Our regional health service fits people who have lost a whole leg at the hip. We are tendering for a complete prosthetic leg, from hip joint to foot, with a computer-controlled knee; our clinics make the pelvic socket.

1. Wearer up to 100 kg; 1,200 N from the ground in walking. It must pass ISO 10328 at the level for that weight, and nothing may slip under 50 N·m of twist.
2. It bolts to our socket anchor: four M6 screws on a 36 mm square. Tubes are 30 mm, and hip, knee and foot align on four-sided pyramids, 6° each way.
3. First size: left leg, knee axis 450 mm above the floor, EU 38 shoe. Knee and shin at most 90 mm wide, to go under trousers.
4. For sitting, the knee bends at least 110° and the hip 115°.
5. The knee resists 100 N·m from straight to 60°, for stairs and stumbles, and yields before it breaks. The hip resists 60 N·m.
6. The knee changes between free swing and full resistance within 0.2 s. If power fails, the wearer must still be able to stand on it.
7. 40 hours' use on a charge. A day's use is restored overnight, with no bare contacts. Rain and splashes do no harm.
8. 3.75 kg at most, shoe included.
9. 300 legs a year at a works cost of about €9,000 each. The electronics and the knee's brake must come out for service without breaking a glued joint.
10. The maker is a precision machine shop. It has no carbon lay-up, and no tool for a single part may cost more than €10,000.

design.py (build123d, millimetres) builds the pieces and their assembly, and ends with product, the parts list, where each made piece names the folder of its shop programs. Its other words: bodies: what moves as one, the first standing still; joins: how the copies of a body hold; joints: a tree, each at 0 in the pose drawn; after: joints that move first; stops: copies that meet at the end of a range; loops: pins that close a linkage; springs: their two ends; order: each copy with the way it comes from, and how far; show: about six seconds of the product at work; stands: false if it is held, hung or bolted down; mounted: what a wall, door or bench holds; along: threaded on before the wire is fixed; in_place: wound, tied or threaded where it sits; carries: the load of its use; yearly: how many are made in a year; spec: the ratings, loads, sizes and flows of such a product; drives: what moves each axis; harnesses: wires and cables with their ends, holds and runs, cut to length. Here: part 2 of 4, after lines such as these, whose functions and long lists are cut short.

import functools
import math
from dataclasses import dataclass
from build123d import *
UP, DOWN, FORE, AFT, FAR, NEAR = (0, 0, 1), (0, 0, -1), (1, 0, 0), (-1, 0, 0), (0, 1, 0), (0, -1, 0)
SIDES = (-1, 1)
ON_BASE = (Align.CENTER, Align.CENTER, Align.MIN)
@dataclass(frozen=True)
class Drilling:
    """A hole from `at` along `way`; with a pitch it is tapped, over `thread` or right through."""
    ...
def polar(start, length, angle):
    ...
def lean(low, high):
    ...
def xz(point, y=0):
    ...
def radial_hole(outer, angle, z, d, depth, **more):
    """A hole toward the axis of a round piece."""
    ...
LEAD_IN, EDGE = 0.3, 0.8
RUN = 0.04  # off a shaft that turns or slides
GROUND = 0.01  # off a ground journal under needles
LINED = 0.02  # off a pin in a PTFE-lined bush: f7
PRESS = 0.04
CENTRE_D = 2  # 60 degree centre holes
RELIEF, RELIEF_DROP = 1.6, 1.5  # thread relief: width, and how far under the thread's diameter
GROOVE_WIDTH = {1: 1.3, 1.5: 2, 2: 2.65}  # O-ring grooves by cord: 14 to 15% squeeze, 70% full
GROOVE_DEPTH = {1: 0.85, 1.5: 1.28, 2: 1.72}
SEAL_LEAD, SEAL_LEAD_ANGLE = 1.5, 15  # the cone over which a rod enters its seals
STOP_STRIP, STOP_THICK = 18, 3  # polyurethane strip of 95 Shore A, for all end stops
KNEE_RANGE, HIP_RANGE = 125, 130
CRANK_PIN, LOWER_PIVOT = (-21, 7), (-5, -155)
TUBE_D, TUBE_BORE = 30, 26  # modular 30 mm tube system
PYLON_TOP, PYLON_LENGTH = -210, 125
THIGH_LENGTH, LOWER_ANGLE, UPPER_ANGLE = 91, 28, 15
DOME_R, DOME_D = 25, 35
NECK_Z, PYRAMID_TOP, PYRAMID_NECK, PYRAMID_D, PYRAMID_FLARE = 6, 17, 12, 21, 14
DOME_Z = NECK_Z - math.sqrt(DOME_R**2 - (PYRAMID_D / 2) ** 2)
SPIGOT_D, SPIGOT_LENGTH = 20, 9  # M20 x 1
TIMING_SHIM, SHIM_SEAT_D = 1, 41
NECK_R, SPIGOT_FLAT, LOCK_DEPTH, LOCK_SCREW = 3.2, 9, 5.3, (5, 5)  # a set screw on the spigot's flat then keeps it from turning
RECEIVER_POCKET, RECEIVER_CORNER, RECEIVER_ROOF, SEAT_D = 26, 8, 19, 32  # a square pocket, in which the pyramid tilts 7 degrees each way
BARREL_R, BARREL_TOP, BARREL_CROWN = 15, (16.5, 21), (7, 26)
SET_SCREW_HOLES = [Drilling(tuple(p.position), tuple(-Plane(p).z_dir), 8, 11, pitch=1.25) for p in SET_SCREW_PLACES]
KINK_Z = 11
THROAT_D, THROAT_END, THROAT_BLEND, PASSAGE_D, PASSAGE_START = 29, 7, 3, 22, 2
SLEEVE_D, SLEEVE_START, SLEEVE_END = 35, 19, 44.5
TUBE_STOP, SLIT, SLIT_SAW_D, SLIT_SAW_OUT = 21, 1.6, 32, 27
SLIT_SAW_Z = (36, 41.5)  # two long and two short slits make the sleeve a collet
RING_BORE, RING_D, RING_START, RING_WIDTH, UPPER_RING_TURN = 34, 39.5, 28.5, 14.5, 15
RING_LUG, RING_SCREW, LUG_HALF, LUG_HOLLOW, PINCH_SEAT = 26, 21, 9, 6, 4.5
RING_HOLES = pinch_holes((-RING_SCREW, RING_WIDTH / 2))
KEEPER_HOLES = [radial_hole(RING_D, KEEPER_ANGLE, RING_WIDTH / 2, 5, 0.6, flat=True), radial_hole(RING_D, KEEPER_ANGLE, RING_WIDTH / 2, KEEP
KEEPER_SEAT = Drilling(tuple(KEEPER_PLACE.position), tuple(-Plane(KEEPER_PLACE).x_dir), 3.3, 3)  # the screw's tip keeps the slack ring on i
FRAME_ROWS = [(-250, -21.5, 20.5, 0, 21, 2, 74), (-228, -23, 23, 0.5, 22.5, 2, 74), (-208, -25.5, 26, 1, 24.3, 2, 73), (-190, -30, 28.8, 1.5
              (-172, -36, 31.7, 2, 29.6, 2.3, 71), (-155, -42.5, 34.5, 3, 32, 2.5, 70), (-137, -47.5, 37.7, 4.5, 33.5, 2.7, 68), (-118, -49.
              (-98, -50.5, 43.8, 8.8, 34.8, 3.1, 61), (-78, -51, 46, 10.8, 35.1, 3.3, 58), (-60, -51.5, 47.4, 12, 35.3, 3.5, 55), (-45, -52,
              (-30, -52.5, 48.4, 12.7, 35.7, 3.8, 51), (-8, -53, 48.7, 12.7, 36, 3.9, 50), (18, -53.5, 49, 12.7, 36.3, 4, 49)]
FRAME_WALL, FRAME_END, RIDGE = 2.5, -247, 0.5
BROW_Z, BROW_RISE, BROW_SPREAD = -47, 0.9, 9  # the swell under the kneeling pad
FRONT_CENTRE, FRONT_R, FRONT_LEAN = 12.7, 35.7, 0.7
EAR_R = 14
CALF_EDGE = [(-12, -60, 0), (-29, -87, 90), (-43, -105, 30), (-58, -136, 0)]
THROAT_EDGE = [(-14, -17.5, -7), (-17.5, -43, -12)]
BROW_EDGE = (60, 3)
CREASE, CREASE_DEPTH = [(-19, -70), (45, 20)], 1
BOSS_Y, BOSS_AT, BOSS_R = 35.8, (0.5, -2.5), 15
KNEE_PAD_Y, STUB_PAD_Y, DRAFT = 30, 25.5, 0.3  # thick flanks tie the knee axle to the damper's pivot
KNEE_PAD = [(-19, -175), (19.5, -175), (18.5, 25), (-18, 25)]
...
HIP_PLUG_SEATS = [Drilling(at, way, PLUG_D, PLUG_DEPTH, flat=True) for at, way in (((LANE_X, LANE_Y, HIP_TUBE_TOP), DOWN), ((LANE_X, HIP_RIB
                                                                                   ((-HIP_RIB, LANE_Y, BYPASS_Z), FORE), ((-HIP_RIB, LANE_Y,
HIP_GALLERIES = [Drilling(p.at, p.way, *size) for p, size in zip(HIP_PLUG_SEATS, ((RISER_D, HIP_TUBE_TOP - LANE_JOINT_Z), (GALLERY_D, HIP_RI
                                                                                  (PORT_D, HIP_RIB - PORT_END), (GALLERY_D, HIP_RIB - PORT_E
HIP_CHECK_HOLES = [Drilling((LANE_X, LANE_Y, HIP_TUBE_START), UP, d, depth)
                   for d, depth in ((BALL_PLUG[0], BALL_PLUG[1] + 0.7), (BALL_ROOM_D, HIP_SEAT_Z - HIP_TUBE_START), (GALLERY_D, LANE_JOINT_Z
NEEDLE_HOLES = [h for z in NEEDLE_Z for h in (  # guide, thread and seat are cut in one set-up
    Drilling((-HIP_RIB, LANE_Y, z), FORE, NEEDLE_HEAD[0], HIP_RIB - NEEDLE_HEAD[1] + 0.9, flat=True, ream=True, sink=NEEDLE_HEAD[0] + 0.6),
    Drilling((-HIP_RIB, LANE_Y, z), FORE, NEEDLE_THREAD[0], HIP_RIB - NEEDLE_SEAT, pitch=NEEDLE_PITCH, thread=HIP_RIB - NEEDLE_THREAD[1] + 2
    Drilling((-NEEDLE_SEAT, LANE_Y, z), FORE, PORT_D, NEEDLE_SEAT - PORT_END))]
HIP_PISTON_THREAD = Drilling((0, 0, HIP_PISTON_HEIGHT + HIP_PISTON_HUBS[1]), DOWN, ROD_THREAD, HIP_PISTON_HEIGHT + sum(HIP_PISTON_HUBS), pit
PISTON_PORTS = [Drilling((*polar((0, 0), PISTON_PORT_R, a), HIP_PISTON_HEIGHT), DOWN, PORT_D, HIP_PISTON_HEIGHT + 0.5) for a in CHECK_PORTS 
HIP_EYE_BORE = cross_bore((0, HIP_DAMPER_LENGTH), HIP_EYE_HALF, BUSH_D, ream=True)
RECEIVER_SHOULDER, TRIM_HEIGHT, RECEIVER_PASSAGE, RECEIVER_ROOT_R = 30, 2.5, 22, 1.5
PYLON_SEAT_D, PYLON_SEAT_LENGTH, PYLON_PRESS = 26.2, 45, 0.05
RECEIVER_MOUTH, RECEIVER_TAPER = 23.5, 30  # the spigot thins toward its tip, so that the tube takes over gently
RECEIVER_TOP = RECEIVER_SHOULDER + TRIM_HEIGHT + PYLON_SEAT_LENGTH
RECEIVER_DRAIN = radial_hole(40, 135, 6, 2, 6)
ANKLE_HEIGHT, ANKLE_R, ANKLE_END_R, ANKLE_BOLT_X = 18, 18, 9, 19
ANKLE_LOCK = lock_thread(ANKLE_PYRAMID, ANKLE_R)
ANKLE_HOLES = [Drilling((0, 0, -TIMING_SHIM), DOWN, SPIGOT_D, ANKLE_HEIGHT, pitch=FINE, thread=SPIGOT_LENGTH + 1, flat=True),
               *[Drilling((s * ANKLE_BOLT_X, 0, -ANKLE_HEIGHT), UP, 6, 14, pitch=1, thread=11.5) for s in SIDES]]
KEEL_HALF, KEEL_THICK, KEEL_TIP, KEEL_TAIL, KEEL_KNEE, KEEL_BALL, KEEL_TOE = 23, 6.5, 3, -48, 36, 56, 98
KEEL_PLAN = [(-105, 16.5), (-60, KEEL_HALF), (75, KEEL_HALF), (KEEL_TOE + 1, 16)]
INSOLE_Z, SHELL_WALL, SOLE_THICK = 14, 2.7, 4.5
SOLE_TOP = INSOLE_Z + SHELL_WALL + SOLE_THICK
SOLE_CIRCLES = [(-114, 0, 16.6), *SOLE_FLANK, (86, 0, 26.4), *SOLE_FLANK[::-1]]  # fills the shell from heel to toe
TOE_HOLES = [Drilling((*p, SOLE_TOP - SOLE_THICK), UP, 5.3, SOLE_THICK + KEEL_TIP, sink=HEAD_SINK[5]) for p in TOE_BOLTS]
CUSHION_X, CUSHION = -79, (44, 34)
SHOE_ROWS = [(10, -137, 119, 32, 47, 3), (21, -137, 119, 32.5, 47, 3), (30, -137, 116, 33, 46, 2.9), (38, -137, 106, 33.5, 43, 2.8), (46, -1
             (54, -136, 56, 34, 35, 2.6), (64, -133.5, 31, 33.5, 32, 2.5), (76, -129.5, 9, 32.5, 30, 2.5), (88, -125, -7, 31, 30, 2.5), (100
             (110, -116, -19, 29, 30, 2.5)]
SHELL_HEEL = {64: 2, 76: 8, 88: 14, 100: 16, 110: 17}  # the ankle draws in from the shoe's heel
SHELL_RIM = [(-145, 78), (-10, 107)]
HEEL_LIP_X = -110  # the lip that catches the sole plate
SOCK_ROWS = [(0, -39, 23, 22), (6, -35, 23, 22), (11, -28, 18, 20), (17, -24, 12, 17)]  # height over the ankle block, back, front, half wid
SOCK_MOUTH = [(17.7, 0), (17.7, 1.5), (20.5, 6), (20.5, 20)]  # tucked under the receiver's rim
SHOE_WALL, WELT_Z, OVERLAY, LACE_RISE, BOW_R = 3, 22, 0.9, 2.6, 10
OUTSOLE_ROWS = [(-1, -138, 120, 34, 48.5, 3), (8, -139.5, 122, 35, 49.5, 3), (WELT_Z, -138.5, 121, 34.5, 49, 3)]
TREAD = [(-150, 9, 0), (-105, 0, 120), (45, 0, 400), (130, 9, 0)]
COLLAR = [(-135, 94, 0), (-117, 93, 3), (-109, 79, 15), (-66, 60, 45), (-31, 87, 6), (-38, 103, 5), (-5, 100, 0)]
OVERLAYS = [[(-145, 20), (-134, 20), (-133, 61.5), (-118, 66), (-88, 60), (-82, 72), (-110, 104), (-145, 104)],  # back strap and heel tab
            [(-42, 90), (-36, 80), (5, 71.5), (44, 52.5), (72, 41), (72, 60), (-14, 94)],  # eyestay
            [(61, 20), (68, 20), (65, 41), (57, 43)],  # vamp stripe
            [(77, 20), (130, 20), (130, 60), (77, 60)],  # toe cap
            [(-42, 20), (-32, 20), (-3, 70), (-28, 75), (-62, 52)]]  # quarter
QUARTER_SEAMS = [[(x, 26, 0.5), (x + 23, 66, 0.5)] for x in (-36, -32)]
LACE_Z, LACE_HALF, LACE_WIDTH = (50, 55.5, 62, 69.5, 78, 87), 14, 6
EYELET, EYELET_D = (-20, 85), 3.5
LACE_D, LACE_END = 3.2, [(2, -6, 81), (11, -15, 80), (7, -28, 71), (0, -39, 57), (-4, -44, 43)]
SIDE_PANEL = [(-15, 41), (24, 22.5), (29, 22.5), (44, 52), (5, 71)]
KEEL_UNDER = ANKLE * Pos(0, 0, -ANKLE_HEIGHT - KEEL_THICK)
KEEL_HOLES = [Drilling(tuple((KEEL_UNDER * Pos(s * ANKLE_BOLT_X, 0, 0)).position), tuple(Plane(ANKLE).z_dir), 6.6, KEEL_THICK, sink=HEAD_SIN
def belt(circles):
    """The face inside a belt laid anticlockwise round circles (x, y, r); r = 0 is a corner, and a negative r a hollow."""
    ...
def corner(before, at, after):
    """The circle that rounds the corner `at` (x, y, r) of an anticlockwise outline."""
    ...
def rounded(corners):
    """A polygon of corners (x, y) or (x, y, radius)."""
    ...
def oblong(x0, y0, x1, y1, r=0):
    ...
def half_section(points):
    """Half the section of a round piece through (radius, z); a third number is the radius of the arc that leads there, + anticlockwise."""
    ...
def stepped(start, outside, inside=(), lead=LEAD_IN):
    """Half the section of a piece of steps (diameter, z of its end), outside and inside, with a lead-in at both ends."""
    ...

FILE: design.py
def seal_groove(land, sealed, z, cord, out=1):
    """Steps for an O-ring groove centred at z that seals on the diameter `sealed`."""
    return [(land, z - GROOVE_WIDTH[cord] / 2), (sealed - 2 * out * GROOVE_DEPTH[cord], z + GROOVE_WIDTH[cord] / 2)]


def aim(at, way):
    """A place at `at` whose z points along `way`."""
    return Plane(origin=at, z_dir=way).location


def on_side(point, side, y):
    """A place on the near (-1) or far (1) side, y from the middle, facing outward."""
    return aim(xz(point, side * y), (0, side, 0))


def floor_of(hole):
    return aim(Vector(hole.at) + Vector(hole.way) * hole.depth, -Vector(hole.way))


def drill(*holes):
    for h in holes:
        core, r, sink = round(h.d - h.pitch, 1 if h.d > 3 and h.pitch else 2) / 2, h.d / 2, h.sink / 2
        points = [(0, 0), (sink, 0), (r, sink - r)] if sink else [(0, 0), (r, 0)]
        points += [(r, h.thread), (core, h.thread), (core, h.depth)] if h.thread else [(r, h.depth)]
        points.append((0, h.depth + (0 if h.flat else 0.6 * core)))
        revolve(aim(h.at, h.way) * half_section(points), Axis(h.at, h.way), mode=Mode.SUBTRACT)


def across(face, half, mode=Mode.ADD):
    """Extrudes a side outline to both sides of the middle plane."""
    return extrude(Plane.XZ * face, half, both=True, mode=mode)


def flanks(face, inner, outer, mode=Mode.SUBTRACT):
    """Extrudes a side outline on both sides, between two distances from the middle plane."""
    for s in SIDES:
        extrude(Pos(0, s * inner, 0) * (Plane.XZ * face), outer - inner, dir=(0, s, 0), mode=mode)


def disc(x, y, d):
    return Pos(x, y) * Face(Wire.make_circle(d / 2))


def hexagon(af):
    return rounded([polar((0, 0), af / math.sqrt(3), a) for a in range(0, 360, 60)])


def key_socket(af, z, depth):
    extrude(Pos(0, 0, z) * hexagon(af), depth, dir=DOWN, mode=Mode.SUBTRACT)


def shim_seat_outline(thread):
    return aim(thread.at, thread.way) * disc(0, 0, SHIM_SEAT_D)


def shim_seat(thread):
    """The spot face round a pyramid's thread."""
    extrude(shim_seat_outline(thread), -TIMING_SHIM, mode=Mode.SUBTRACT)


def centre_hole(z, way):
    revolve(aim((0, 0, z), way) * half_section([(0, 0), (CENTRE_D / 2, 0), (0, CENTRE_D * math.sqrt(3) / 2)]), Axis.Z, mode=Mode.SUBTRACT)


def seal_lead(d, z, way):
    """Tapers a rod of diameter d toward its shoulder at z, which faces `way`."""
    drop = SEAL_LEAD * math.tan(math.radians(SEAL_LEAD_ANGLE))
    revolve(aim((0, 0, z), way) * half_section([(d / 2 - drop, 0), (d / 2 + drop, -2 * SEAL_LEAD), (d / 2 + drop, 0)]), Axis.Z, mode=Mode.SUBTRACT)


def wire_places(start, moves):
    """Wire leaves `start` along its z and bends toward its x. A move is FEED length, TURN angle, or BEND angle, radius and, in a coil, pitch."""
    places = [start]
    for word, amount, *bend in moves:
        r, pitch = (*bend, 0, 0)[:2]
        step = {"FEED": Pos(0, 0, amount), "TURN": Rot(0, 0, amount), "BEND": Pos(r, pitch * amount / 360, 0) * Rot(0, amount, 0) * Pos(-r, 0, 0)}
        places.append(places[-1] * step[word])
    return places


def wire_form(d, start, moves):
    with BuildPart() as wire:
        for place, (word, amount, *bend) in zip(wire_places(start, moves), moves):
            if word == "FEED":
                extrude(place * disc(0, 0, d), amount)
            elif word == "BEND":
                r, rise, half = bend[0], sum(bend[1:]) * amount / 360, 0.51 * d
                centre = place * Pos(r, 0, 0) * Rot(-90, 0, 0)
                section = centre * (Plane.XZ * oblong(r - half, min(rise, 0) - half, r + half, max(rise, 0) + half)) if rise else place * disc(0, 0, d)
                revolve(section, Axis(centre), min(amount, 360))
    return wire.part


def stop_pad(width):
    with BuildPart() as pad:
        Box(STOP_STRIP, width, STOP_THICK, align=ON_BASE)
    return pad.part


def rims(part, axis, ends=(0, -1)):
    """The outer edges of the end faces along an axis."""
    return [e for k in ends for f in part.faces().filter_by(axis).group_by(axis)[k] for e in f.outer_wire().edges()]


def evenly(rows, count):
    """Rows at even heights, on smooth curves through the given ones: a loft through few or uneven sections bulges."""
    rates = [[(v - u) / (b[0] - a[0]) for u, v in zip(a, b)] for a, b in zip(rows, rows[1:])]
    slopes = [rates[0], *([2 * p * q / (p + q) if p * q > 0 else 0 for p, q in zip(a, b)] for a, b in zip(rates, rates[1:])), rates[-1]]
    for i in range(count):
        z = rows[0][0] + (rows[-1][0] - rows[0][0]) * i / (count - 1)
        k = max(n for n, row in enumerate(rows[:-1]) if row[0] <= z)
        h = rows[k + 1][0] - rows[k][0]
        t = (z - rows[k][0]) / h
        yield [a + (b - a) * t * t * (3 - 2 * t) + h * t * (1 - t) * ((1 - t) * p - t * q) for a, b, p, q in zip(rows[k], rows[k + 1], slopes[k], slopes[k + 1])]


def oval(angle, n):
    """A point on a unit superellipse; n = 2 is a circle."""
    x, y = polar((0, 0), 1, angle)
    size = (abs(x) ** n + abs(y) ** n) ** (1 / n)
    return x / size, y / size


# ---- Shin frame
def frame_section(z, back, front, widest, half, n, ridge_angle, wall):
    """A round front and a full calf, which meet outside in a ridge."""
    def point(angle):
        x, y = oval(angle, n if 90 < angle < 270 else 2)
        out = -wall if wall else RIDGE * max(0, 1 - abs(min(abs(angle), 360 - angle) - ridge_angle) / 22) ** 2
        reach = front - widest + (0 if wall else BROW_RISE * x**4 * math.exp(-(((z - BROW_Z) / BROW_SPREAD) ** 2))) if x > 0 else widest - back
        return Vector(widest + x * (reach + out), y * (half + out), z)
    arcs = ((-ridge_angle, ridge_angle, 8), (ridge_angle, 360 - ridge_angle, 18))
    return Wire([Edge.make_spline([point(a + (b - a) * k / count) for k in range(count + 1)], parameters=list(range(count + 1))) for a, b, count in arcs])


@functools.cache
def frame_skin(wall=0):
    return Solid.make_loft([frame_section(*row, wall) for row in evenly(FRAME_ROWS, 36)])


def frame_outline(trimmed=True):
    """The frame from the side; the throat under the ears is cut after casting."""
    throat = [*THROAT_EDGE, CALF_EDGE[0]] if trimmed else [(*polar(CALF_EDGE[0], -7, 90 - lean(CALF_EDGE[1], CALF_EDGE[0])), 0)]
    calf = [corner(*CALF_EDGE[k:k + 3]) for k in (0, 1)]
    return belt([(BROW_EDGE[0], FRAME_END, 0), (*BROW_EDGE, 0), (0, 0, EAR_R), *throat, *calf, CALF_EDGE[-1], (CALF_EDGE[-1][0], FRAME_END, 0)])


def drafted_flanks(face, y, z):
    """What lies within a side outline and outside two planes that stand y from the middle at height z and open upward."""
    slope = math.tan(math.radians(DRAFT))
    with BuildPart() as part:
        across(face, 45)
        extrude(Plane.YZ * rounded([(s * (y + h * slope), z + h) for s, h in ((1, -200), (1, 50), (-1, 50), (-1, -200))]), 80, both=True, mode=Mode.SUBTRACT)
    return part.part


@functools.cache
def frame_room():
    """The frame's inside, with thick flanks, flats for the damper's bushes, the bridge's ledges and a funnel into the clamp."""
    x, z = LOWER_PIVOT
    with BuildPart() as room:
        add(frame_skin(FRAME_WALL))
        add(drafted_flanks(rounded(KNEE_PAD), KNEE_PAD_Y, 0), mode=Mode.SUBTRACT)
        add(drafted_flanks(belt([(x - 12, z - 45, 0), (x + 12, z - 45, 0), (x, z, STUB_FLANGE_D / 2 + 1)]), STUB_PAD_Y, z), mode=Mode.SUBTRACT)
        for s in SIDES:
            extrude(Pos(FRONT_CENTRE, 0, BRIDGE_BOTTOM) * Rot(0, 0, s * LEDGE_ANGLE) * oblong(LEDGE_OUT, -20, FRONT_R, 20), 100, dir=DOWN, mode=Mode.SUBTRACT)
        revolve(half_section([(TUBE_BORE / 2, FRAME_END - 5), (40, FRAME_END - 5), (40, CLAMP_TOP + CLAMP_BLEND), (TUBE_BORE / 2, CLAMP_TOP)]), Axis.Z, mode=Mode.SUBTRACT)
    return room.part


@functools.cache
def frame_outside():
    """The outer form, with a sunk cheek above the crease, a boss round the knee axis and the clamp's lug."""
    with BuildPart() as cheeks:
        across(rounded([*CREASE, (-30, CREASE[1][1]), (-30, CREASE[0][1])]), 45)
        add(frame_skin(CREASE_DEPTH), mode=Mode.SUBTRACT)
        revolve(aim(xz(BOSS_AT), FAR) * stepped(-BOSS_Y, [(2 * BOSS_R + 1.6, BOSS_Y)], lead=1.2), Axis(xz(BOSS_AT), FAR), mode=Mode.SUBTRACT)
    with BuildPart() as lug:
        across(rounded([(0, FRAME_END), (0, CLAMP_TOP), (4 - CLAMP_LUG, CLAMP_TOP, 3), (-CLAMP_LUG, CLAMP_TOP - 7, 6), (-CLAMP_LUG, FRAME_END, 7)]), LUG_HALF)
        fillet([e for e in rims(lug, Axis.Y) if e.center().X < -1], 1.5)
    with BuildPart() as outside:
        add(frame_skin())
        add(cheeks.part, mode=Mode.SUBTRACT)
        add(lug.part)
    return outside.part


def window_outline():
    return oblong(-WINDOW[0] / 2, -WINDOW[1] / 2, WINDOW[0] / 2, WINDOW[1] / 2, WINDOW_R)


def make_shin_frame():
    with BuildPart() as frame:
        add(frame_outside())
        add(frame_room(), mode=Mode.SUBTRACT)
        across(frame_outline(), 45, Mode.INTERSECT)
        extrude(HATCH * window_outline(), 12, both=True, mode=Mode.SUBTRACT)
        across(disc(0, 0, INSERT_SEAT_D), INSERT_SEAT_Y, Mode.SUBTRACT)
        drill(*FRAME_PIVOTS, *FRAME_SCREW_HOLES, *HATCH_THREADS, CLAMP_BORE, *CLAMP_HOLES)
        across(belt([(CLAMP_SAW_AT[0], FRAME_END - 5, CLAMP_SAW_D / 2), (*CLAMP_SAW_AT, CLAMP_SAW_D / 2)]), SLIT / 2, Mode.SUBTRACT)
    return frame.part


def make_kneeling_pad():
    with BuildPart() as pad:
        revolve(Rot(0, 0, -PAD_ARC / 2) * (Plane.XZ * oblong(FRONT_R, 0, FRONT_R + PAD_THICK, PAD_HEIGHT)), Axis.Z, PAD_ARC)
        drill(*[radial_hole(2 * (FRONT_R + PAD_THICK), 0, z - PAD_BOTTOM, SPOT_FACE_D, 2 * PAD_THICK) for z in BRIDGE_SCREW_Z])
    return pad.part


def make_rear_cover():
    with BuildPart() as cover:
        with BuildSketch(Plane.XY.offset(REAR_COVER_RISE)):
            RectangleRounded(*REAR_COVER, REAR_COVER_R)
        extrude(amount=-2.5 * REAR_COVER_RISE)
        fillet(rims(cover, Axis.Z, [-1]), REAR_COVER_EDGE)
        add(Pos(0, 0, 0.03) * HATCH.location.inverse() * frame_skin(), mode=Mode.SUBTRACT)
        drill(Drilling((0, 0, -6), UP, COIL_D + 0.6, 6 + COIL_TOP, flat=True), Drilling((0, 0, REAR_COVER_RISE), DOWN, CHARGER_SEAT_D, CHARGER_SEAT_DEPTH, flat=True))
        drill(*[Drilling((*p, -6), UP, CHARGER_MAGNET[0] + 0.2, 6 + COIL_TOP, flat=True) for p in CHARGER_MAGNETS])
        for s in SIDES:
            at = (0, s * REAR_SCREW_Y, REAR_COVER_RISE)
            drill(Drilling(at, DOWN, 4.7, REAR_COVER_RISE - REAR_SCREW_SEAT, flat=True), Drilling(at, DOWN, BOARD_HOLE_D, 8))
    return cover.part


def lugged_ring(d, lug, hollow=LUG_HOLLOW):
    """A ring's outline with a pinch lug toward -x."""
    x = -math.sqrt((d / 2 + hollow) ** 2 - (LUG_HALF + hollow) ** 2)
    return Face(Wire([Edge.make_three_point_arc(*[polar((0, 0), d / 2, s * math.degrees(math.atan2(LUG_HALF + hollow, x))) for s in (-1, 0, 1)]),
                      *[Edge.make_tangent_arc((x, s * LUG_HALF), FORE, Vector(x, s * (LUG_HALF + hollow)).normalized() * (d / 2)) for s in SIDES],
                      *[Edge.make_line((x, s * LUG_HALF), (1 - lug, s * LUG_HALF)) for s in SIDES],
                      *[Edge.make_tangent_arc((1 - lug, s * LUG_HALF), AFT, (-lug, s * (LUG_HALF - 1))) for s in SIDES],
                      Edge.make_line((-lug, LUG_HALF - 1), (-lug, 1 - LUG_HALF))]))


# ---- Knee head and axle
def knee_head_outline():
    """Its underside is the flexion stop: it stands upright at the end of the range."""
    touch = polar((0, 0), HUB_R, -KNEE_RANGE)
    heel = (HEAD_BACK, touch[1] + (touch[0] - HEAD_BACK) * math.tan(math.radians(KNEE_RANGE - 90)), 4)
    top = [(HUB_R, NOSE_UNDER), (NOSE, NOSE_UNDER, 2), (NOSE, -1, 3), (23, HEAD_TOP, 3), (HEAD_BACK, HEAD_TOP, 7), heel, touch]
    hollow = (math.sqrt((HUB_R + NOSE_HOLLOW + 0.02) ** 2 - (NOSE_UNDER - NOSE_HOLLOW) ** 2), NOSE_UNDER - NOSE_HOLLOW, -NOSE_HOLLOW)
    return belt([*[corner(*top[k:k + 3]) for k in range(5)], (0, 0, HUB_R), hollow])


def make_knee_head():
    with BuildPart() as head:
        across(knee_head_outline(), HEAD_HALF)
        chamfer(rims(head, Axis.Y), EDGE)
        across(oblong(HEAD_BACK - 1, -HUB_R, FORK_FLOOR, HEAD_TOP + 1), FORK_HALF, Mode.SUBTRACT)
        for s in SIDES:
            extrude(rounded([(x, s * y) for x, y in (*NOSE_CORNER, (NOSE, HEAD_HALF))]), HUB_R, both=True, mode=Mode.SUBTRACT)
        shim_seat(HEAD_THREAD)
        drill(*HEAD_BORES, *HEAD_SEATS, HEAD_THREAD, HEAD_LOCK, *MAGNET_HOLES)
    return head.part


def make_knee_axle():
    with BuildPart() as axle:
        revolve(stepped(-AXLE_HALF, [(AXLE_D - GROUND, AXLE_HALF)], lead=0.6), Axis.Z)
        drill(*AXLE_HOLES)
    return axle.part


def make_axle_cap():
    with BuildPart() as cap:
        revolve(half_section([(0, 0), (CAP_D / 2, 0), (CAP_D / 2, CAP_THICK - 1.5), (CAP_D / 2 - 1.5, CAP_THICK, 1.5), (0, CAP_THICK)]), Axis.Z)
        drill(CAP_HOLE)
    return cap.part


def make_knee_insert():
    with BuildPart() as insert:
        outside = [(WASHER_D, INSERT_FACE_Y + INSERT_FLANGE), (INSERT_SHOULDER_D, INSERT_SEAT_Y), (KNEE_INSERT_D + PRESS, AXLE_HALF)]
        revolve(stepped(INSERT_FACE_Y, outside, [(INSERT_BORE, AXLE_HALF)]), Axis.Z)
    return insert.part


def make_thrust_washer():
    with BuildPart() as washer:
        Cylinder(WASHER_D / 2, WASHER_THICK, align=ON_BASE)
        Hole(AXLE_D / 2 + 0.15)
    return washer.part


def make_trunnion():
    with BuildPart() as pin:
        revolve(stepped(-TRUNNION_HALF, [(TRUNNION_D - LINED, -2.5), (TRUNNION_NECK, 2.5), (TRUNNION_D - LINED, TRUNNION_HALF)], lead=0.6), Axis.Z)
        drill(*TRUNNION_HOLES)
    return pin.part


def make_stub_axle():
    with BuildPart() as stub:
        revolve(stepped(STUB_TIP_Y, [(STUB_THREAD, STUB_SHOULDER_Y - RELIEF), (STUB_THREAD - RELIEF_DROP, STUB_SHOULDER_Y), (STUB_D - LINED, STUB_END_Y)], lead=0.5), Axis.Z)
        key_socket(STUB_KEY[0], STUB_END_Y, STUB_KEY[1])
        drill(STUB_PILOT)
    return stub.part


def make_pivot_cap():
    with BuildPart() as cap:
        revolve(stepped(-PIVOT_CAP_PEG[1], [(PIVOT_CAP_PEG[0], 0), (PIVOT_CAP_D, PIVOT_CAP_THICK)]), Axis.Z)
        Hole(PIVOT_CAP_HOLE / 2)
    return cap.part


# ---- Pyramids, receivers and tubes
def on_dome(d):
    return d / 2, DOME_Z + math.sqrt(DOME_R**2 - d * d / 4)


def pyramid_blank():
    r, neck = SPIGOT_D / 2, (SPIGOT_D - RELIEF_DROP) / 2
    with BuildPart() as pyramid:
        revolve(half_section([(0, -SPIGOT_LENGTH), (r - 0.7, -SPIGOT_LENGTH), (r, 0.7 - SPIGOT_LENGTH), (r, -RELIEF), (neck, -RELIEF), (neck, 0), (DOME_D / 2, 0), on_dome(DOME_D),
                              (*on_dome(PYRAMID_D), DOME_R), (PYRAMID_D / 2, PYRAMID_TOP - EDGE), (PYRAMID_D / 2 - EDGE, PYRAMID_TOP), (0, PYRAMID_TOP)]), Axis.Z)
    return pyramid.part


def pyramid_flank():
    """The corners of what is milled off beside one face."""
    x, z = polar((PYRAMID_NECK / 2, NECK_Z), PYRAMID_TOP, 90 - PYRAMID_FLARE)
    return [(x, z), (PYRAMID_NECK / 2, NECK_Z, NECK_R), (PYRAMID_D, NECK_Z), (PYRAMID_D, z)]


def make_pyramid():
    with BuildPart() as pyramid:
        add(pyramid_blank())
        for angle in range(0, 360, 90):
            extrude(Rot(0, 0, angle) * (Plane.XZ * rounded(pyramid_flank())), PYRAMID_D, both=True, mode=Mode.SUBTRACT)
        across(oblong(-SPIGOT_D, -SPIGOT_LENGTH, -SPIGOT_FLAT, -RELIEF), SPIGOT_D, Mode.SUBTRACT)
    return pyramid.part


def make_timing_shim():
    return sleeve(DOME_D, SPIGOT_D + 0.1, TIMING_SHIM)


def barrel_points():
    """The receiver's outside, from the rim of its seat upward."""
    return [on_dome(SEAT_D), (DOME_D / 2, on_dome(SEAT_D)[1]), (*BARREL_TOP, BARREL_R)]


def receiver_pocket():
    return oblong(-RECEIVER_POCKET / 2, -RECEIVER_POCKET / 2, RECEIVER_POCKET / 2, RECEIVER_POCKET / 2, RECEIVER_CORNER)


def receiver_seat():
    revolve(half_section([(0, on_dome(SEAT_D)[1]), on_dome(SEAT_D), (*on_dome(PYRAMID_D), DOME_R), (0, NECK_Z)]), Axis.Z, mode=Mode.SUBTRACT)


def ankle_receiver_blank():
    r = (PYLON_SEAT_D + PYLON_PRESS) / 2
    with BuildPart() as receiver:
        revolve(half_section([(0, on_dome(SEAT_D)[1]), *barrel_points(), (TUBE_D / 2, RECEIVER_SHOULDER - 4), (TUBE_D / 2, RECEIVER_SHOULDER),
                              (r + RECEIVER_ROOT_R, RECEIVER_SHOULDER), (r, RECEIVER_SHOULDER + RECEIVER_ROOT_R, -RECEIVER_ROOT_R),
                              (r, RECEIVER_TOP - EDGE), (r - EDGE, RECEIVER_TOP), (0, RECEIVER_TOP)]), Axis.Z)
        receiver_seat()
        revolve(half_section([(0, 0), (RECEIVER_PASSAGE / 2, 0), (RECEIVER_PASSAGE / 2, RECEIVER_TOP - RECEIVER_TAPER), (RECEIVER_MOUTH / 2, RECEIVER_TOP), (0, RECEIVER_TOP)]),
                Axis.Z, mode=Mode.SUBTRACT)
    return receiver.part


def make_ankle_receiver():
    with BuildPart() as receiver:
        add(ankle_receiver_blank())
        extrude(receiver_pocket(), RECEIVER_ROOF, dir=UP, mode=Mode.SUBTRACT)
        drill(*SET_SCREW_HOLES, RECEIVER_DRAIN)
    return receiver.part


def sleeve_place(angle):
    return Pos(0, 0, KINK_Z) * Rot(0, angle, 0)


def revolve_sleeve(section, angle, mode=Mode.ADD):
    place = sleeve_place(angle)
    return revolve(place * Rot(0, 0, 30) * section, Axis(place), mode=mode)


def adapter_outside(angle, stock=0):
    """A receiver with a tube sleeve at an angle; `stock` is left for machining the ring's seat and the end."""
    with BuildPart() as outside:
        revolve(half_section([(0, on_dome(SEAT_D)[1]), *barrel_points(), (*BARREL_CROWN, BARREL_R), (0, BARREL_CROWN[1])]), Axis.Z)
        ring_seat = [] if stock else [(SLEEVE_D / 2, RING_START), ((RING_BORE - RUN) / 2, RING_START)]
        end = SLEEVE_D / 2 if stock else (RING_BORE - RUN) / 2
        revolve_sleeve(half_section([(0, 2), (THROAT_D / 2, 2), (THROAT_D / 2, THROAT_END), (SLEEVE_D / 2, SLEEVE_START), *ring_seat, (end, SLEEVE_END + stock), (0, SLEEVE_END + stock)]), angle)
        fillet(outside.edges().filter_by(GeomType.BSPLINE), THROAT_BLEND)
    return outside.part


def angled_adapter(angle, *holes):
    with BuildPart() as adapter:
        add(adapter_outside(angle))
        receiver_seat()
        extrude(receiver_pocket(), RECEIVER_ROOF, dir=UP, mode=Mode.SUBTRACT)
        revolve_sleeve(stepped(PASSAGE_START, [(PASSAGE_D, TUBE_STOP), (TUBE_D + RUN, SLEEVE_END)], lead=0), angle, Mode.SUBTRACT)
        for k, z in enumerate(2 * SLIT_SAW_Z):
            extrude(sleeve_place(angle) * Rot(0, 0, 90 * k) * (Plane.XZ * disc(SLIT_SAW_OUT, z, SLIT_SAW_D)), SLIT / 2, both=True, mode=Mode.SUBTRACT)
        drill(*SET_SCREW_HOLES, *holes)
    return adapter.part


def make_lower_adapter():
    return angled_adapter(LOWER_ANGLE, KEEPER_SEAT)


def make_upper_adapter():
    return angled_adapter(UPPER_ANGLE)


def make_clamp_ring():
    with BuildPart() as ring:
        extrude(lugged_ring(RING_D, RING_LUG), RING_WIDTH, dir=UP)
        Hole(RING_BORE / 2)
        drill(*RING_HOLES)
        across(oblong(-RING_LUG, 0, 0, RING_WIDTH), SLIT / 2, Mode.SUBTRACT)
    return ring.part


def make_lower_clamp_ring():
    with BuildPart() as ring:
        add(make_clamp_ring())
        drill(*KEEPER_HOLES)
    return ring.part


def tube(length, *seat):
    with BuildPart() as part:
        revolve(stepped(0, [(TUBE_D, length)], [*seat, (TUBE_BORE, length)]), Axis.Z)
    return part.part


def make_pylon():
    return tube(PYLON_LENGTH, (PYLON_SEAT_D, PYLON_SEAT_LENGTH + 0.5))


def make_thigh_tube():
    return tube(THIGH_LENGTH - 2 * TUBE_STOP)

def make_trim_ring():
    with BuildPart() as ring:
        revolve(stepped(0, [(TUBE_D + 0.6, TRIM_HEIGHT)], [(PYLON_SEAT_D + 0.15, TRIM_HEIGHT)], lead=0), Axis.Z)
        chamfer(ring.faces().sort_by(Axis.Z)[0].inner_wires()[0].edges(), 0.6 * RECEIVER_ROOT_R)
    return ring.part


# ---- Hip
def link_recess_outline():
    """The rear link lies against this recess's wall when the hip is fully bent."""
    high = polar(REAR_LOW, REAR_LINK, SITTING_LINK_ANGLE)
    return belt([(-70, REAR_LOW[1] - REAR_LINK_R, 0), (*REAR_LOW, REAR_LINK_R + 0.3), (*high, REAR_LINK_R - 0.13), (-70, high[1] + REAR_LINK_R, 0)])


def cover_recess_outline():
    return rounded([*COVER_SEAM, (60, COVER_SEAM[-1][1]), (60, COVER_SEAM[0][1])])


def hip_slot_outline():
    """Across and up, seen from behind."""
    return oblong(-HIP_SLOT, HIP_SLOT_FLOOR, HIP_SLOT, HIP_TOP + 16, HIP_SLOT_R)


def make_hip_body():
    with BuildPart() as body:
        across(rounded(HIP_CORNERS), HIP_HALF)
        fillet(rims(body, Axis.Y), HIP_EDGE_R)
        flanks(link_recess_outline(), HIP_CHEEK, HIP_HALF + 1)
        flanks(cover_recess_outline(), COVER_SEAT_Y, HIP_HALF + 1)
        extrude(Plane.YZ.offset(HIP_SLOT_FRONT) * hip_slot_outline(), 60, dir=AFT, mode=Mode.SUBTRACT)
        across(oblong(0, HIP_WALL_TOP, 40, HIP_TOP + 1), HIP_SLOT, Mode.SUBTRACT)
        extrude(Plane.YZ * oblong(*HIP_WINDOW, HIP_SLOT_R), 40, dir=FORE, mode=Mode.SUBTRACT)
        shim_seat(HIP_THREAD)
        drill(*HIP_BORES, HIP_THREAD, HIP_LOCK, *HIP_COVER_THREADS)
    return body.part


def make_hip_cover():
    with BuildPart() as cover:
        across(rounded(COVER_CORNERS), HIP_HALF)
        fillet([e for e in rims(cover, Axis.Y) if e.center().X > 1], COVER_EDGE_R)
        across(Pos(COVER_PLAY, 0) * cover_recess_outline(), HIP_HALF + 1, Mode.INTERSECT)
        across(rounded(COVER_HOLLOW), COVER_SEAT_Y + COVER_PLAY, Mode.SUBTRACT)
        across(oblong(0, FRONT_LOW[1], FRONT_LOW[0] + FRONT_LINK_R + 1, HIP_TOP + 5), HIP_SLOT, Mode.SUBTRACT)  # way for the front links
        extrude(disc(0, 0, 2 * COVER_LIP_R), 5, both=True, mode=Mode.SUBTRACT)  # way for the tilted adapter
        flanks(belt(COVER_LINE), COVER_LINE_Y, HIP_HALF + 1)
        for s in SIDES:
            x, y, z = COVER_OVAL_AT
            with BuildSketch(Pos(x, s * y, z) * Rot(0, lean(*COVER_CORNERS[1:3]), 0) * Plane(origin=(0, 0, 0), x_dir=UP, z_dir=(1, s, 0)).location):
                SlotOverall(COVER_OVAL[1], COVER_OVAL[0])
            extrude(amount=5, mode=Mode.SUBTRACT)
        for x, y in COVER_SCREWS:
            seat = tuple(HIP_FACE.from_local_coords((x, y, COVER_SCREW_SEAT)))
            drill(Drilling(seat, tuple(HIP_FACE.z_dir), 6.5, 12), Drilling(seat, tuple(-HIP_FACE.z_dir), 3.4, COVER_SCREW_SEAT + 1))
    return cover.part


def link_outline(length, r):
    return belt([(0, 0, r), (length, 0, r)])


def make_rear_link():
    with BuildPart() as link:
        extrude(link_outline(REAR_LINK, REAR_LINK_R), LINK_THICK, dir=UP)
        chamfer(rims(link, Axis.Z, [-1]), EDGE)
        drill(*REAR_LINK_HOLES)
    return link.part


def make_front_link():
    with BuildPart() as link:
        extrude(link_outline(FRONT_LINK, FRONT_LINK_R), FRONT_LINK_THICK, dir=UP)
        drill(*FRONT_LINK_HOLES, *LINK_GRUB_HOLES)
    return link.part


def hip_head_outline():
    return belt([(PLATFORM_BACK + 3, HEEL_Z + 3, 3), (*HEAD_PIN, HIP_LUG_R), (PLATFORM_FRONT + 7, 16, -7), (PLATFORM_FRONT - 3, PLATFORM_Z - 3, 3), (PLATFORM_BACK + 3, PLATFORM_Z - 3, 3)])


def make_hip_head():
    with BuildPart() as head:
        across(hip_head_outline(), HIP_CHEEK)
        chamfer(rims(head, Axis.Y), EDGE)
        across(oblong(PLATFORM_BACK - 1, HEEL_Z - 1, 40, HIP_FORK_ROOF), HIP_SLOT, Mode.SUBTRACT)
        drill(*HIP_HEAD_HOLES)
    return head.part


def make_hip_pad():
    return stop_pad(HIP_PAD_WIDTH)


def hip_spring_form():
    """About the upper rear pin, z up the link. The long leg lies behind the lower pin, the short one under the head's roof."""
    run, past, pitch = 4.5, 6, HIP_WIRE + 0.1
    knee, touch = (-run, -HIP_COIL_R - HIP_BEND_R), (PIN_D + HIP_WIRE) / 2
    span = math.dist((0, -REAR_LINK), knee)
    slant = lean((0, -REAR_LINK), knee) + math.degrees(math.asin((touch - HIP_BEND_R) / span))
    coil = 360 * HIP_COILS + 270 - REAR_LINK_ANGLE + PLATFORM_ANGLE - HIP_LEG_RISE
    cos, sin = polar((0, 0), 1, HIP_LEG_RISE)
    leg = (HIP_FORK_ROOF - HIP_WIRE / 2 - HIP_COIL_R * cos - HIP_BEND_R * (1 - cos)) / sin
    start = Pos(0, pitch * coil / 720, -REAR_LINK) * Rot(0, slant, 0) * Pos(-touch, 0, -past)
    return start, [("FEED", span + past), ("BEND", 90 - slant, HIP_BEND_R), ("FEED", run), ("TURN", 180), ("BEND", coil, HIP_COIL_R, pitch), ("FEED", leg),
                   ("BEND", HIP_LEG_RISE, HIP_BEND_R), ("FEED", past)]


def make_hip_spring():
    return wire_form(HIP_WIRE, *hip_spring_form())


def make_spring_arbor():
    with BuildPart() as arbor:
        revolve(stepped(-ARBOR_HALF, [(ARBOR_D, ARBOR_HALF)], [(PIN_D + 0.2, ARBOR_HALF)]), Axis.Z)
    return arbor.part


def socket_plate_outline():
    return oblong(-SOCKET_PLATE / 2, -SOCKET_PLATE / 2, SOCKET_PLATE / 2, SOCKET_PLATE / 2, 7)


def make_socket_plate():
    with BuildPart() as plate:
        extrude(socket_plate_outline(), SOCKET_THICK, dir=UP)
        chamfer(rims(plate, Axis.Z, [-1]), EDGE)
        drill(*SOCKET_HOLES)
    return plate.part


def make_hip_pin():
    with BuildPart() as pin:
        revolve(stepped(-PIN_HALF, [(PIN_D - LINED, PIN_HALF)], lead=0.4), Axis.Z)
        drill(*PIN_HOLES)
    return pin.part


def front_pin_blank():
    with BuildPart() as pin:
        revolve(stepped(-FRONT_PIN_HALF, [(PIN_D - LINED, FRONT_PIN_HALF)], lead=0.6), Axis.Z)
        centre_hole(FRONT_PIN_HALF, DOWN)
    return pin.part


def make_front_pin():
    with BuildPart() as pin:
        add(front_pin_blank())
        with Locations(*[(0, PIN_FLAT + PIN_D / 2, s * FRONT_LINK_Y) for s in SIDES]):
            Box(PIN_D, PIN_D, PIN_FLAT_WIDTH, mode=Mode.SUBTRACT)
    return pin.part


def make_link_spacer():
    return sleeve(LINK_SPACER_D, PIN_D + 0.1, 2 * FRONT_LINK_Y - FRONT_LINK_THICK)


def make_hip_spacer():
    return sleeve(SPACER_D, PIN_D + 0.1, SPACER_LENGTH)


def hip_cylinder_outline():
    """Round, with a rib behind for the valves and the foam."""
    hollow_y = HIP_RIB_Y + HIP_RIB_HOLLOW
    hollow_x = -math.sqrt((HIP_TUBE_D / 2 + HIP_RIB_HOLLOW + 0.02) ** 2 - hollow_y**2)
    return belt([(0, 0, HIP_TUBE_D / 2), (hollow_x, hollow_y, -HIP_RIB_HOLLOW), (3 - HIP_RIB, HIP_RIB_Y - 3, 3), (*FOAM_AT, HIP_RIB_R)])


def hip_foot_outline():
    return oblong(-HIP_FOOT_X, -HIP_FLAT_Y, HIP_FOOT_X, HIP_FLAT_Y, 3)


def make_hip_cylinder():
    with BuildPart() as cylinder:
        extrude(Pos(0, 0, -HIP_FOOT) * hip_foot_outline(), HIP_FOOT + HIP_TUBE_START, dir=UP)
        extrude(Pos(0, 0, HIP_TUBE_START) * hip_cylinder_outline(), HIP_TUBE_TOP - HIP_TUBE_START, dir=UP)
        drill(*HIP_TUBE_BORES, *FOAM_BORES, HIP_FOOT_BORE, *HIP_PLUG_SEATS, *HIP_GALLERIES, *HIP_CHECK_HOLES, *NEEDLE_HOLES)
    return cylinder.part


def gland_steps(bore, d, thread, flange_d, seal_z, cord):
    """The outside of a screwed gland: sealed spigot, thread, relief and flange."""
    return [*seal_groove(bore - RUN, bore, seal_z, cord), (bore - RUN, -thread), (d, -RELIEF), (d - RELIEF_DROP, 0), (flange_d, FLANGE)]


def make_hip_gland():
    with BuildPart() as gland:
        revolve(stepped(-HIP_GLAND_LENGTH, gland_steps(HIP_BORE_D, HIP_GLAND_D, HIP_GLAND_THREAD, HIP_TUBE_D - 0.6, HIP_GLAND_SEAL_Z, 1.5),
                        [*seal_groove(ROD_D, ROD_D - RUN, HIP_ROD_SEAL_Z, 2, -1), (ROD_D, FLANGE)]), Axis.Z)
        drill(*GLAND_PIN_HOLES)
    return gland.part


def make_hip_needle():
    (tip_d, tip), (shank_d, cone), (d, start, end), (bore, neck) = NEEDLE_TIP, NEEDLE_CONE, NEEDLE_THREAD, NEEDLE_HEAD
    with BuildPart() as needle:
        revolve(stepped(start, [(d, end), (d - 0.8, neck), *seal_groove(bore - RUN, bore, NEEDLE_SEAL, 1), (bore - RUN, HIP_RIB)]), Axis.Z)
        revolve(half_section([(0, tip), (tip_d / 2, tip), (shank_d / 2, cone), (shank_d / 2, start), (0, start)]), Axis.Z)
        with Locations((0, 0, HIP_RIB - NEEDLE_SLOT[1])):
            Box(bore, *NEEDLE_SLOT, align=ON_BASE, mode=Mode.SUBTRACT)
    return needle.part


def make_foam_sleeve():
    return sleeve(FOAM_D, FOAM_BORE, FOAM_LENGTH)


def piston_notch(angle):
    """The two ends of a port's notch."""
    return [polar((0, 0), r, angle) for r in (PISTON_PORT_R, PISTON_NOTCH_END)]


def make_hip_piston():
    (below, above), (width, depth) = HIP_PISTON_HUBS, PISTON_NOTCH
    with BuildPart() as piston:
        revolve(stepped(0, [(HIP_BORE_D - RUN, HIP_PISTON_HEIGHT)]), Axis.Z)  # its close fit seals the thick oil, and passes the side holes
        revolve(stepped(-below, [(VALVE_SHIM[1] - 0.1, HIP_PISTON_HEIGHT + above)], lead=0), Axis.Z)
        drill(HIP_PISTON_THREAD, *PISTON_PORTS)
        for z, angles in ((0, CHECK_PORTS), (HIP_PISTON_HEIGHT - depth, RELIEF_PORTS)):
            for angle in angles:
                extrude(Pos(0, 0, z) * belt([(*p, width / 2) for p in piston_notch(angle)]), depth, dir=UP, mode=Mode.SUBTRACT)
    return piston.part


def hip_rod_blank():
    """Stud with a round neck, shaft, and the ball from which the eye is milled."""
    r, stud, flat = (ROD_D - RUN) / 2, ROD_THREAD / 2, HIP_EYE_FLAT_D / 2
    low, high = (HIP_DAMPER_LENGTH + s * math.sqrt((HIP_EYE_D / 2) ** 2 - x * x) for s, x in zip(SIDES, (r, flat)))
    with BuildPart() as rod:
        revolve(half_section([(0, HIP_STUD_END), (stud - 0.7, HIP_STUD_END), (stud, HIP_STUD_END + 0.7), (stud, HIP_NECK[0]), (stud, HIP_NECK[1], -HIP_NECK_R), (stud, HIP_SHOULDER),
                              (r, HIP_SHOULDER), (r, low), (flat, high, HIP_EYE_D / 2), (0, high)]), Axis.Z)
        seal_lead(2 * r, HIP_SHOULDER, DOWN)
    return rod.part


def make_hip_rod():
    r = HIP_EYE_D / 2
    with BuildPart() as rod:
        add(hip_rod_blank())
        flanks(oblong(-r - 1, HIP_DAMPER_LENGTH - r - 1, r + 1, HIP_DAMPER_LENGTH + r + 1), HIP_EYE_HALF, HIP_EYE_D)
        drill(HIP_EYE_BORE)
        centre_hole(HIP_STUD_END, UP)
    return rod.part


# ---- Foot and shoe
def foot_section(z, heel, toe, heel_half, front_half, n):
    points = []
    for angle in range(180, 540, 15):
        x, y = oval(angle, n)
        blend = (1 + math.sin(x * math.pi / 2)) / 2
        points.append(Vector(heel + (toe - heel) * (x + 1) / 2, y * (heel_half + (front_half - heel_half) * blend), z))
    return Wire([Edge.make_spline(points, periodic=True, parameters=list(range(len(points) + 1)))])


def inset(rows, wall):
    """The rows of a surface that lies `wall` further in."""
    moved = []
    for k, row in enumerate(rows):
        below, above = rows[max(k - 1, 0)], rows[min(k + 1, len(rows) - 1)]
        slopes = [(above[i] - below[i]) / (above[0] - below[0]) for i in range(1, 5)]
        moved.append((row[0], *[v + way * wall * math.hypot(1, slope) for v, way, slope in zip(row[1:5], (1, -1, -1, -1), slopes)], row[5]))
    return moved


def foot_body(rows, wall=0):
    return Solid.make_loft([foot_section(*row) for row in inset(rows, wall)])


def shell_rows():
    return [(z, heel + SHELL_HEEL.get(z, 0), *rest) for z, heel, *rest in inset(SHOE_ROWS, SHOE_WALL + 0.3)]


def foot_form(wall=0, rise=0):
    """The foot shell's outside, or with `wall` its last."""
    (back, low), (front, high), floor = *SHELL_RIM, INSOLE_Z + wall
    with BuildPart() as form:
        add(foot_body(shell_rows(), wall))
        across(rounded([(back, floor), (130, floor), (130, high + rise), (front, high + rise), (back, low + rise)]), 60, Mode.INTERSECT)
        if wall:
            across(oblong(back, SOLE_TOP, HEEL_LIP_X, SOLE_TOP + wall, 1), 60, Mode.SUBTRACT)
    return form.part


def make_foot_shell():
    with BuildPart() as shell:
        add(foot_form())
        add(foot_form(SHELL_WALL, 1), mode=Mode.SUBTRACT)
    return shell.part


def ankle_block_outline():
    return belt([(-ANKLE_BOLT_X, 0, ANKLE_END_R), (0, 0, ANKLE_R), (ANKLE_BOLT_X, 0, ANKLE_END_R), (0, 0, ANKLE_R)])


def make_ankle_block():
    with BuildPart() as block:
        extrude(ankle_block_outline(), ANKLE_HEIGHT, dir=DOWN)
        shim_seat(ANKLE_HOLES[0])
        drill(*ANKLE_HOLES, ANKLE_LOCK)
    return block.part


def keel_outline():
    def under_ankle(x, z, r=0):
        point = (KEEL_UNDER * Pos(x, 0, z)).position
        return point.X, point.Z, r
    return rounded([under_ankle(KEEL_TAIL, 0), under_ankle(KEEL_KNEE, 0, 30), (KEEL_BALL, SOLE_TOP, 60), (KEEL_TOE, SOLE_TOP), (KEEL_TOE, SOLE_TOP + KEEL_TIP, 1),
                    (KEEL_BALL + 3, SOLE_TOP + KEEL_TIP, 56), under_ankle(KEEL_KNEE + 1, KEEL_THICK, 36), under_ankle(KEEL_TAIL, KEEL_THICK, 2)])


def make_keel():
    with BuildPart() as keel:
        across(keel_outline(), KEEL_HALF)
        extrude(rounded([*KEEL_PLAN, *[(x, -y) for x, y in KEEL_PLAN[::-1]]]), 100, dir=UP, mode=Mode.INTERSECT)
        drill(*KEEL_HOLES, *TOE_HOLES)
    return keel.part


def make_sole_plate():
    with BuildPart() as plate:
        extrude(Pos(0, 0, SOLE_TOP) * belt(SOLE_CIRCLES), SOLE_THICK, dir=DOWN)
        drill(*TOE_HOLES)
    return plate.part


def make_heel_cushion():
    with BuildPart() as cushion:
        Box(*CUSHION, 60, align=ON_BASE)
        split(bisect_by=Plane(Pos(-CUSHION_X, 0, -SOLE_TOP) * KEEL_UNDER), keep=Keep.BOTTOM)
    return cushion.part


def make_keel_sock():
    def fold(z, back, front, half):
        points = [Vector(*polar((0, 0), 1 + 0.05 * math.cos(math.radians(6 * a + 25 * z)), a)) for a in range(0, 360, 15)]
        return Face(Wire([Edge.make_spline([((back + front) / 2 + p.X * (front - back) / 2, p.Y * half, z) for p in points], periodic=True, parameters=list(range(len(points) + 1)))]))
    with BuildPart() as sock:
        loft([fold(*row) for row in SOCK_ROWS])
        revolve(half_section([(0, 0), *SOCK_MOUTH, (0, SOCK_MOUTH[-1][1])]), Axis.Z, mode=Mode.SUBTRACT)
    return sock.part


def make_shoe_sole():
    with BuildPart() as sole:
        add(foot_body(OUTSOLE_ROWS))
        across(rounded([*TREAD, (TREAD[-1][0], 40), (TREAD[0][0], 40)]), 60, Mode.INTERSECT)
        extrude(Face(foot_section(INSOLE_Z, *inset(SHOE_ROWS, SHOE_WALL - 0.2)[1][1:])), 20, dir=UP, mode=Mode.SUBTRACT)
        stitching = Face(Wire.make_rect(400, 200, Plane.XY.offset(WELT_Z - 4.5)), [foot_section(WELT_Z - 4.5, *inset(OUTSOLE_ROWS, 0.4)[-1][1:])])
        extrude(stitching, 1, dir=UP, mode=Mode.SUBTRACT)
    return sole.part


def instep(z):
    """The place on the shoe's crest at height z: x runs down the laces, z points out."""
    below, above = next((a, b) for a, b in zip(SHOE_ROWS, SHOE_ROWS[1:]) if b[0] > z)
    run = (above[2] - below[2]) / (above[0] - below[0])
    return Plane(origin=(below[2] + run * (z - below[0]), 0, z), x_dir=(-run, 0, -1), z_dir=(1, 0, -run))


def make_shoe_upper():
    with BuildPart() as overlays:
        for outline in OVERLAYS:
            across(rounded(outline), 60)
        for seam in QUARTER_SEAMS:
            across(belt(seam), 60, Mode.SUBTRACT)
        extrude(Pos(0, 0, 40) * oblong(-45, -8, 66, 8, 5), 70, dir=UP, mode=Mode.SUBTRACT)
        add(foot_body(SHOE_ROWS, -OVERLAY), mode=Mode.INTERSECT)
    with BuildPart() as laces:
        for k, z in enumerate(LACE_Z):
            extrude(instep(z) * (Rot(0, 0, 8 * (-1) ** k) * oblong(-LACE_WIDTH / 2, -LACE_HALF, LACE_WIDTH / 2, LACE_HALF, 2.5)), 11, both=True)
        add(foot_body(SHOE_ROWS, -LACE_RISE), mode=Mode.INTERSECT)
    with BuildPart() as upper:
        add(foot_body(SHOE_ROWS))
        add(overlays.part)
        add(laces.part)
        with Locations(*[instep(LACE_Z[-1]).location * Rot(0, 0, s * 55) * Rot(0, -8, 0) * Pos(BOW_R + 1.5, 0, 2.5) for s in SIDES]):
            Torus(BOW_R, LACE_D / 2)
        lace_end = Edge.make_spline([Vector(p) for p in LACE_END])
        sweep(aim(lace_end @ 0, lace_end % 0) * disc(0, 0, LACE_D), lace_end)
        across(disc(*EYELET, EYELET_D), 60, Mode.SUBTRACT)
        add(foot_body([(SHOE_ROWS[0][0] + 1, *SHOE_ROWS[0][1:]), *SHOE_ROWS[1:-1], (SHOE_ROWS[-1][0] + 1, *SHOE_ROWS[-1][1:])], SHOE_WALL), mode=Mode.SUBTRACT)
        across(rounded([(-150, WELT_Z), (140, WELT_Z), (140, COLLAR[-1][1]), *COLLAR[::-1], (-150, COLLAR[0][1])]), 60, Mode.INTERSECT)
    return upper.part


def side_panel(side):
    with BuildPart() as panel:
        extrude(Pos(0, side * LACE_HALF / 2, 0) * (Plane.XZ * rounded(SIDE_PANEL)), 50, dir=(0, side, 0))
        add(foot_body(SHOE_ROWS, -OVERLAY - 0.4), mode=Mode.INTERSECT)
        add(foot_body(SHOE_ROWS, -0.05), mode=Mode.SUBTRACT)
    return panel.part


def make_inner_shoe_panel():
    return side_panel(-1)


def make_outer_shoe_panel():
    return side_panel(1)


# ---- Knee damper
def block_outline(notched=True):
    notch = [(BLOCK_BACK, VALVE_FACE), (BLOCK_WAIST, VALVE_FACE), (BLOCK_WAIST, BLOCK_END)] if notched else [(BLOCK_BACK, BLOCK_END)]
    return rounded([(BLOCK_TOE, BLOCK_END, 1.5), (BLOCK_FRONT, VALVE_FACE), (BLOCK_FRONT, BLOCK_TOP, 1), (-BLOCK_FRONT, BLOCK_TOP, 1.5), (BLOCK_BACK, BLOCK_SHOULDER, 20), *notch])


def riser_notch_outline():
    return Pos(0, 0, RISER_TOP) * belt([(BLOCK_BACK, VALVE_Y, RISER_NOTCH_D / 2), (RISER_X, VALVE_Y, RISER_NOTCH_D / 2)])


def make_cylinder_block():
    with BuildPart() as block:
        across(block_outline(), BLOCK_HALF)
        across(disc(0, 0, PIVOT_BOSS_D), PIVOT_BOSS_Y)
        for x in FIN_X:
            flanks(belt([(x, FIN_END, FIN_GAP / 2), (x, BLOCK_TOP + 5, FIN_GAP / 2)]), BLOCK_HALF - FIN_DEPTH, BLOCK_HALF + 1)
        extrude(riser_notch_outline(), BLOCK_TOP - RISER_TOP, dir=UP, mode=Mode.SUBTRACT)
        drill(*MAIN_BORES, *SPOOL_BORES, *BLOCK_HOLES)
    return block.part


def make_gland():
    land = ROD_D + 0.2
    with BuildPart() as gland:
        revolve(stepped(-GLAND_LENGTH, gland_steps(BORE_D, GLAND_D, GLAND_THREAD, GLAND_FLANGE_D, GLAND_SEAL_Z, 2),
                        [(GUIDE_D, GUIDE_LENGTH - GLAND_LENGTH), *seal_groove(land, ROD_D - RUN, ROD_SEAL_Z, 2, -1), *seal_groove(land, ROD_D - RUN, WIPER_Z, 1.5, -1), (land, FLANGE)]), Axis.Z)
        drill(*GLAND_PIN_HOLES)
    return gland.part


def make_rod_guide():
    with BuildPart() as guide:
        revolve(stepped(0, [(GUIDE_D + PRESS, GUIDE_LENGTH)], [(GUIDE_BORE, GUIDE_LENGTH)]), Axis.Z)
    return guide.part


def make_piston():
    with BuildPart() as piston:
        revolve(stepped(0, [*seal_groove(BORE_D - RUN, BORE_D, PISTON_HEIGHT / 2, 2), (BORE_D - RUN, PISTON_HEIGHT)], lead=0.5), Axis.Z)
        drill(PISTON_THREAD)
    return piston.part


def make_piston_rod():
    low, neck = PISTON_Z + PISTON_HEIGHT, ROD_THREAD - RELIEF_DROP
    with BuildPart() as rod:
        revolve(stepped(PISTON_Z, [(ROD_THREAD, low - RELIEF), (neck, low), (ROD_D - RUN, ROD_TOP), (neck, ROD_TOP + RELIEF), (ROD_THREAD, ROD_TOP + ROD_STUD)], lead=0.7), Axis.Z)
        seal_lead(ROD_D - RUN, ROD_TOP, UP)
        centre_hole(ROD_TOP + ROD_STUD, DOWN)
    return rod.part


def rod_eye_outline():
    return belt([(EYE_R - 2, 2 - EYE_DROP, 2), (0, 0, EYE_R), (3 - EYE_BACK, 0, 3), (2 - EYE_BACK, 2 - EYE_DROP, 2)])


def make_rod_eye():
    with BuildPart() as eye:
        across(rod_eye_outline(), EYE_HALF)
        chamfer(rims(eye, Axis.Y), EDGE)
        drill(*EYE_HOLES)
    return eye.part

def make_reservoir_piston():
    d = RESERVOIR_D - 4 * RUN  # room for the acetal to grow in warm oil
    with BuildPart() as piston:
        revolve(stepped(-FLOAT_PILOT[1], [(FLOAT_PILOT[0], 0), *seal_groove(d, RESERVOIR_D, FLOAT_HEIGHT / 2, 2), (d, FLOAT_HEIGHT),
                                          (FLOAT_NOSE_D, RESERVOIR_TOP - FLOAT_RESERVE - FLOAT_Z)], lead=0.5), Axis.Z)
        drill(FLOAT_THREAD)
    return piston.part


def make_reservoir_cap():
    with BuildPart() as cap:
        revolve(stepped(-FLANGE, [(RESERVOIR_CAP_D + 3, 0), (RESERVOIR_CAP_D - RELIEF_DROP, RELIEF), (RESERVOIR_CAP_D, RESERVOIR_CAP_LENGTH)], lead=0.5), Axis.Z)
        key_socket(KEY_AF, RESERVOIR_CAP_LENGTH, RESERVOIR_CAP_LENGTH + FLANGE)  # also vents the spring's room
    return cap.part


def sleeve(outer, bore, length):
    with BuildPart() as part:
        Cylinder(outer / 2, length, align=ON_BASE)
        if bore:
            Hole(bore / 2)
    return part.part


def coil_spring(wire, outer, fitted_length, **_):
    return sleeve(outer, outer - 2 * wire, fitted_length)


def make_reservoir_spring():
    return coil_spring(**RESERVOIR_SPRING)


def make_check_spring():
    return coil_spring(**CHECK_SPRING)


def make_relief_spring():
    return coil_spring(**RELIEF_SPRING)


def make_relief_poppet():
    """A 90 degree cone, which meets the edge of its seat at z = 0."""
    (tip, base), (collar_d, collar), (stem_d, stem) = POPPET_CONE, POPPET_COLLAR, POPPET_STEM
    with BuildPart() as poppet:
        revolve(half_section([(0, tip), (RELIEF_SEAT_D / 2 + tip, tip), (RELIEF_SEAT_D / 2 + base, base), (0, base)]), Axis.Z)
        revolve(stepped(base, [(collar_d, collar), (stem_d, stem)], lead=0.2), Axis.Z)
    return poppet.part


def notch_floor():
    return Edge.make_three_point_arc(*[polar((0, 0), SPOOL_D / 2 - depth, PORT_ANGLE + angle) for angle, depth in NOTCH_DEPTHS.items()])


def notch_saw_path():
    """Where the saw's centre starts and ends."""
    floor = notch_floor()
    return [floor @ t + (floor @ t - floor.arc_center).normalized() * NOTCH_SAW_D / 2 for t in (0, 1)]


def spool_blank():
    d = SPOOL_D - SPOOL_PLAY
    with BuildPart() as spool:
        revolve(stepped(SPOOL_FOOT, [*seal_groove(d, SPOOL_D, SPOOL_SEAL_Z, 1), *seal_groove(d, SPOOL_D, RETURN_Z - VALVE_FACE, 1), (d, SPOOL_TOP)]), Axis.Z)  # the second groove drains
    return spool.part


def make_valve_spool():
    floor, (start, end) = notch_floor(), notch_saw_path()
    with BuildPart() as spool:
        add(spool_blank())
        drill(SPOOL_HOLLOW, *SPOOL_HOLES)
        for turn in NOTCH_TURNS:
            with BuildSketch(Pos(0, 0, PORT_Z - VALVE_FACE) * Rot(0, 0, turn)):
                add(Face(Wire([floor, *Wire.make_polygon([floor @ 1, end, start, floor @ 0], close=False).edges()])))
                add(disc(end.X, end.Y, NOTCH_SAW_D))
            extrude(amount=NOTCH_WIDTH / 2, both=True, mode=Mode.SUBTRACT)
        with Locations((0, (SHAFT_FLAT - SHAFT_D) / 2, SPOOL_FOOT)):
            Box(2 * SPOOL_D, SPOOL_SLOT, SPOOL_SLOT_DEPTH, align=ON_BASE, mode=Mode.SUBTRACT)
    return spool.part


def make_port_cap():
    with BuildPart() as cap:
        revolve(stepped(-PORT_CAP[1], [(PORT_CAP[0] + PRESS, 0)]), Axis.Z)
    return cap.part


def motor_plate_outline():
    return oblong(BLOCK_BACK + 1, -BLOCK_HALF, PLATE_FRONT, BLOCK_HALF, 2)


def fan_outline():
    """The room of a spool's stop pin; its two straight walls are the stops."""
    x, y = polar(polar((0, 0), FAN_REACH, STOP_PIN_ANGLE), STOP_PIN[0] / 2, STOP_PIN_ANGLE - 90)
    apex, back = STOP_PIN[0] / 2 / math.sin(math.radians(STOP_PIN_ANGLE)), -STOP_PIN_REACH - 0.3
    return rounded([(apex, 0, 1), (x, y, 0.85), (back, 3.2, 2), (back, -3.2, 2), (x, -y, 0.85)])


def make_motor_plate():
    with BuildPart() as plate:
        extrude(motor_plate_outline(), PLATE_THICK, dir=DOWN)
        for seat in VALVE_SEATS:
            extrude(seat * fan_outline(), FAN_DEPTH, dir=DOWN, mode=Mode.SUBTRACT)
        drill(*PLATE_HOLES, *PLATE_POCKETS)
    return plate.part
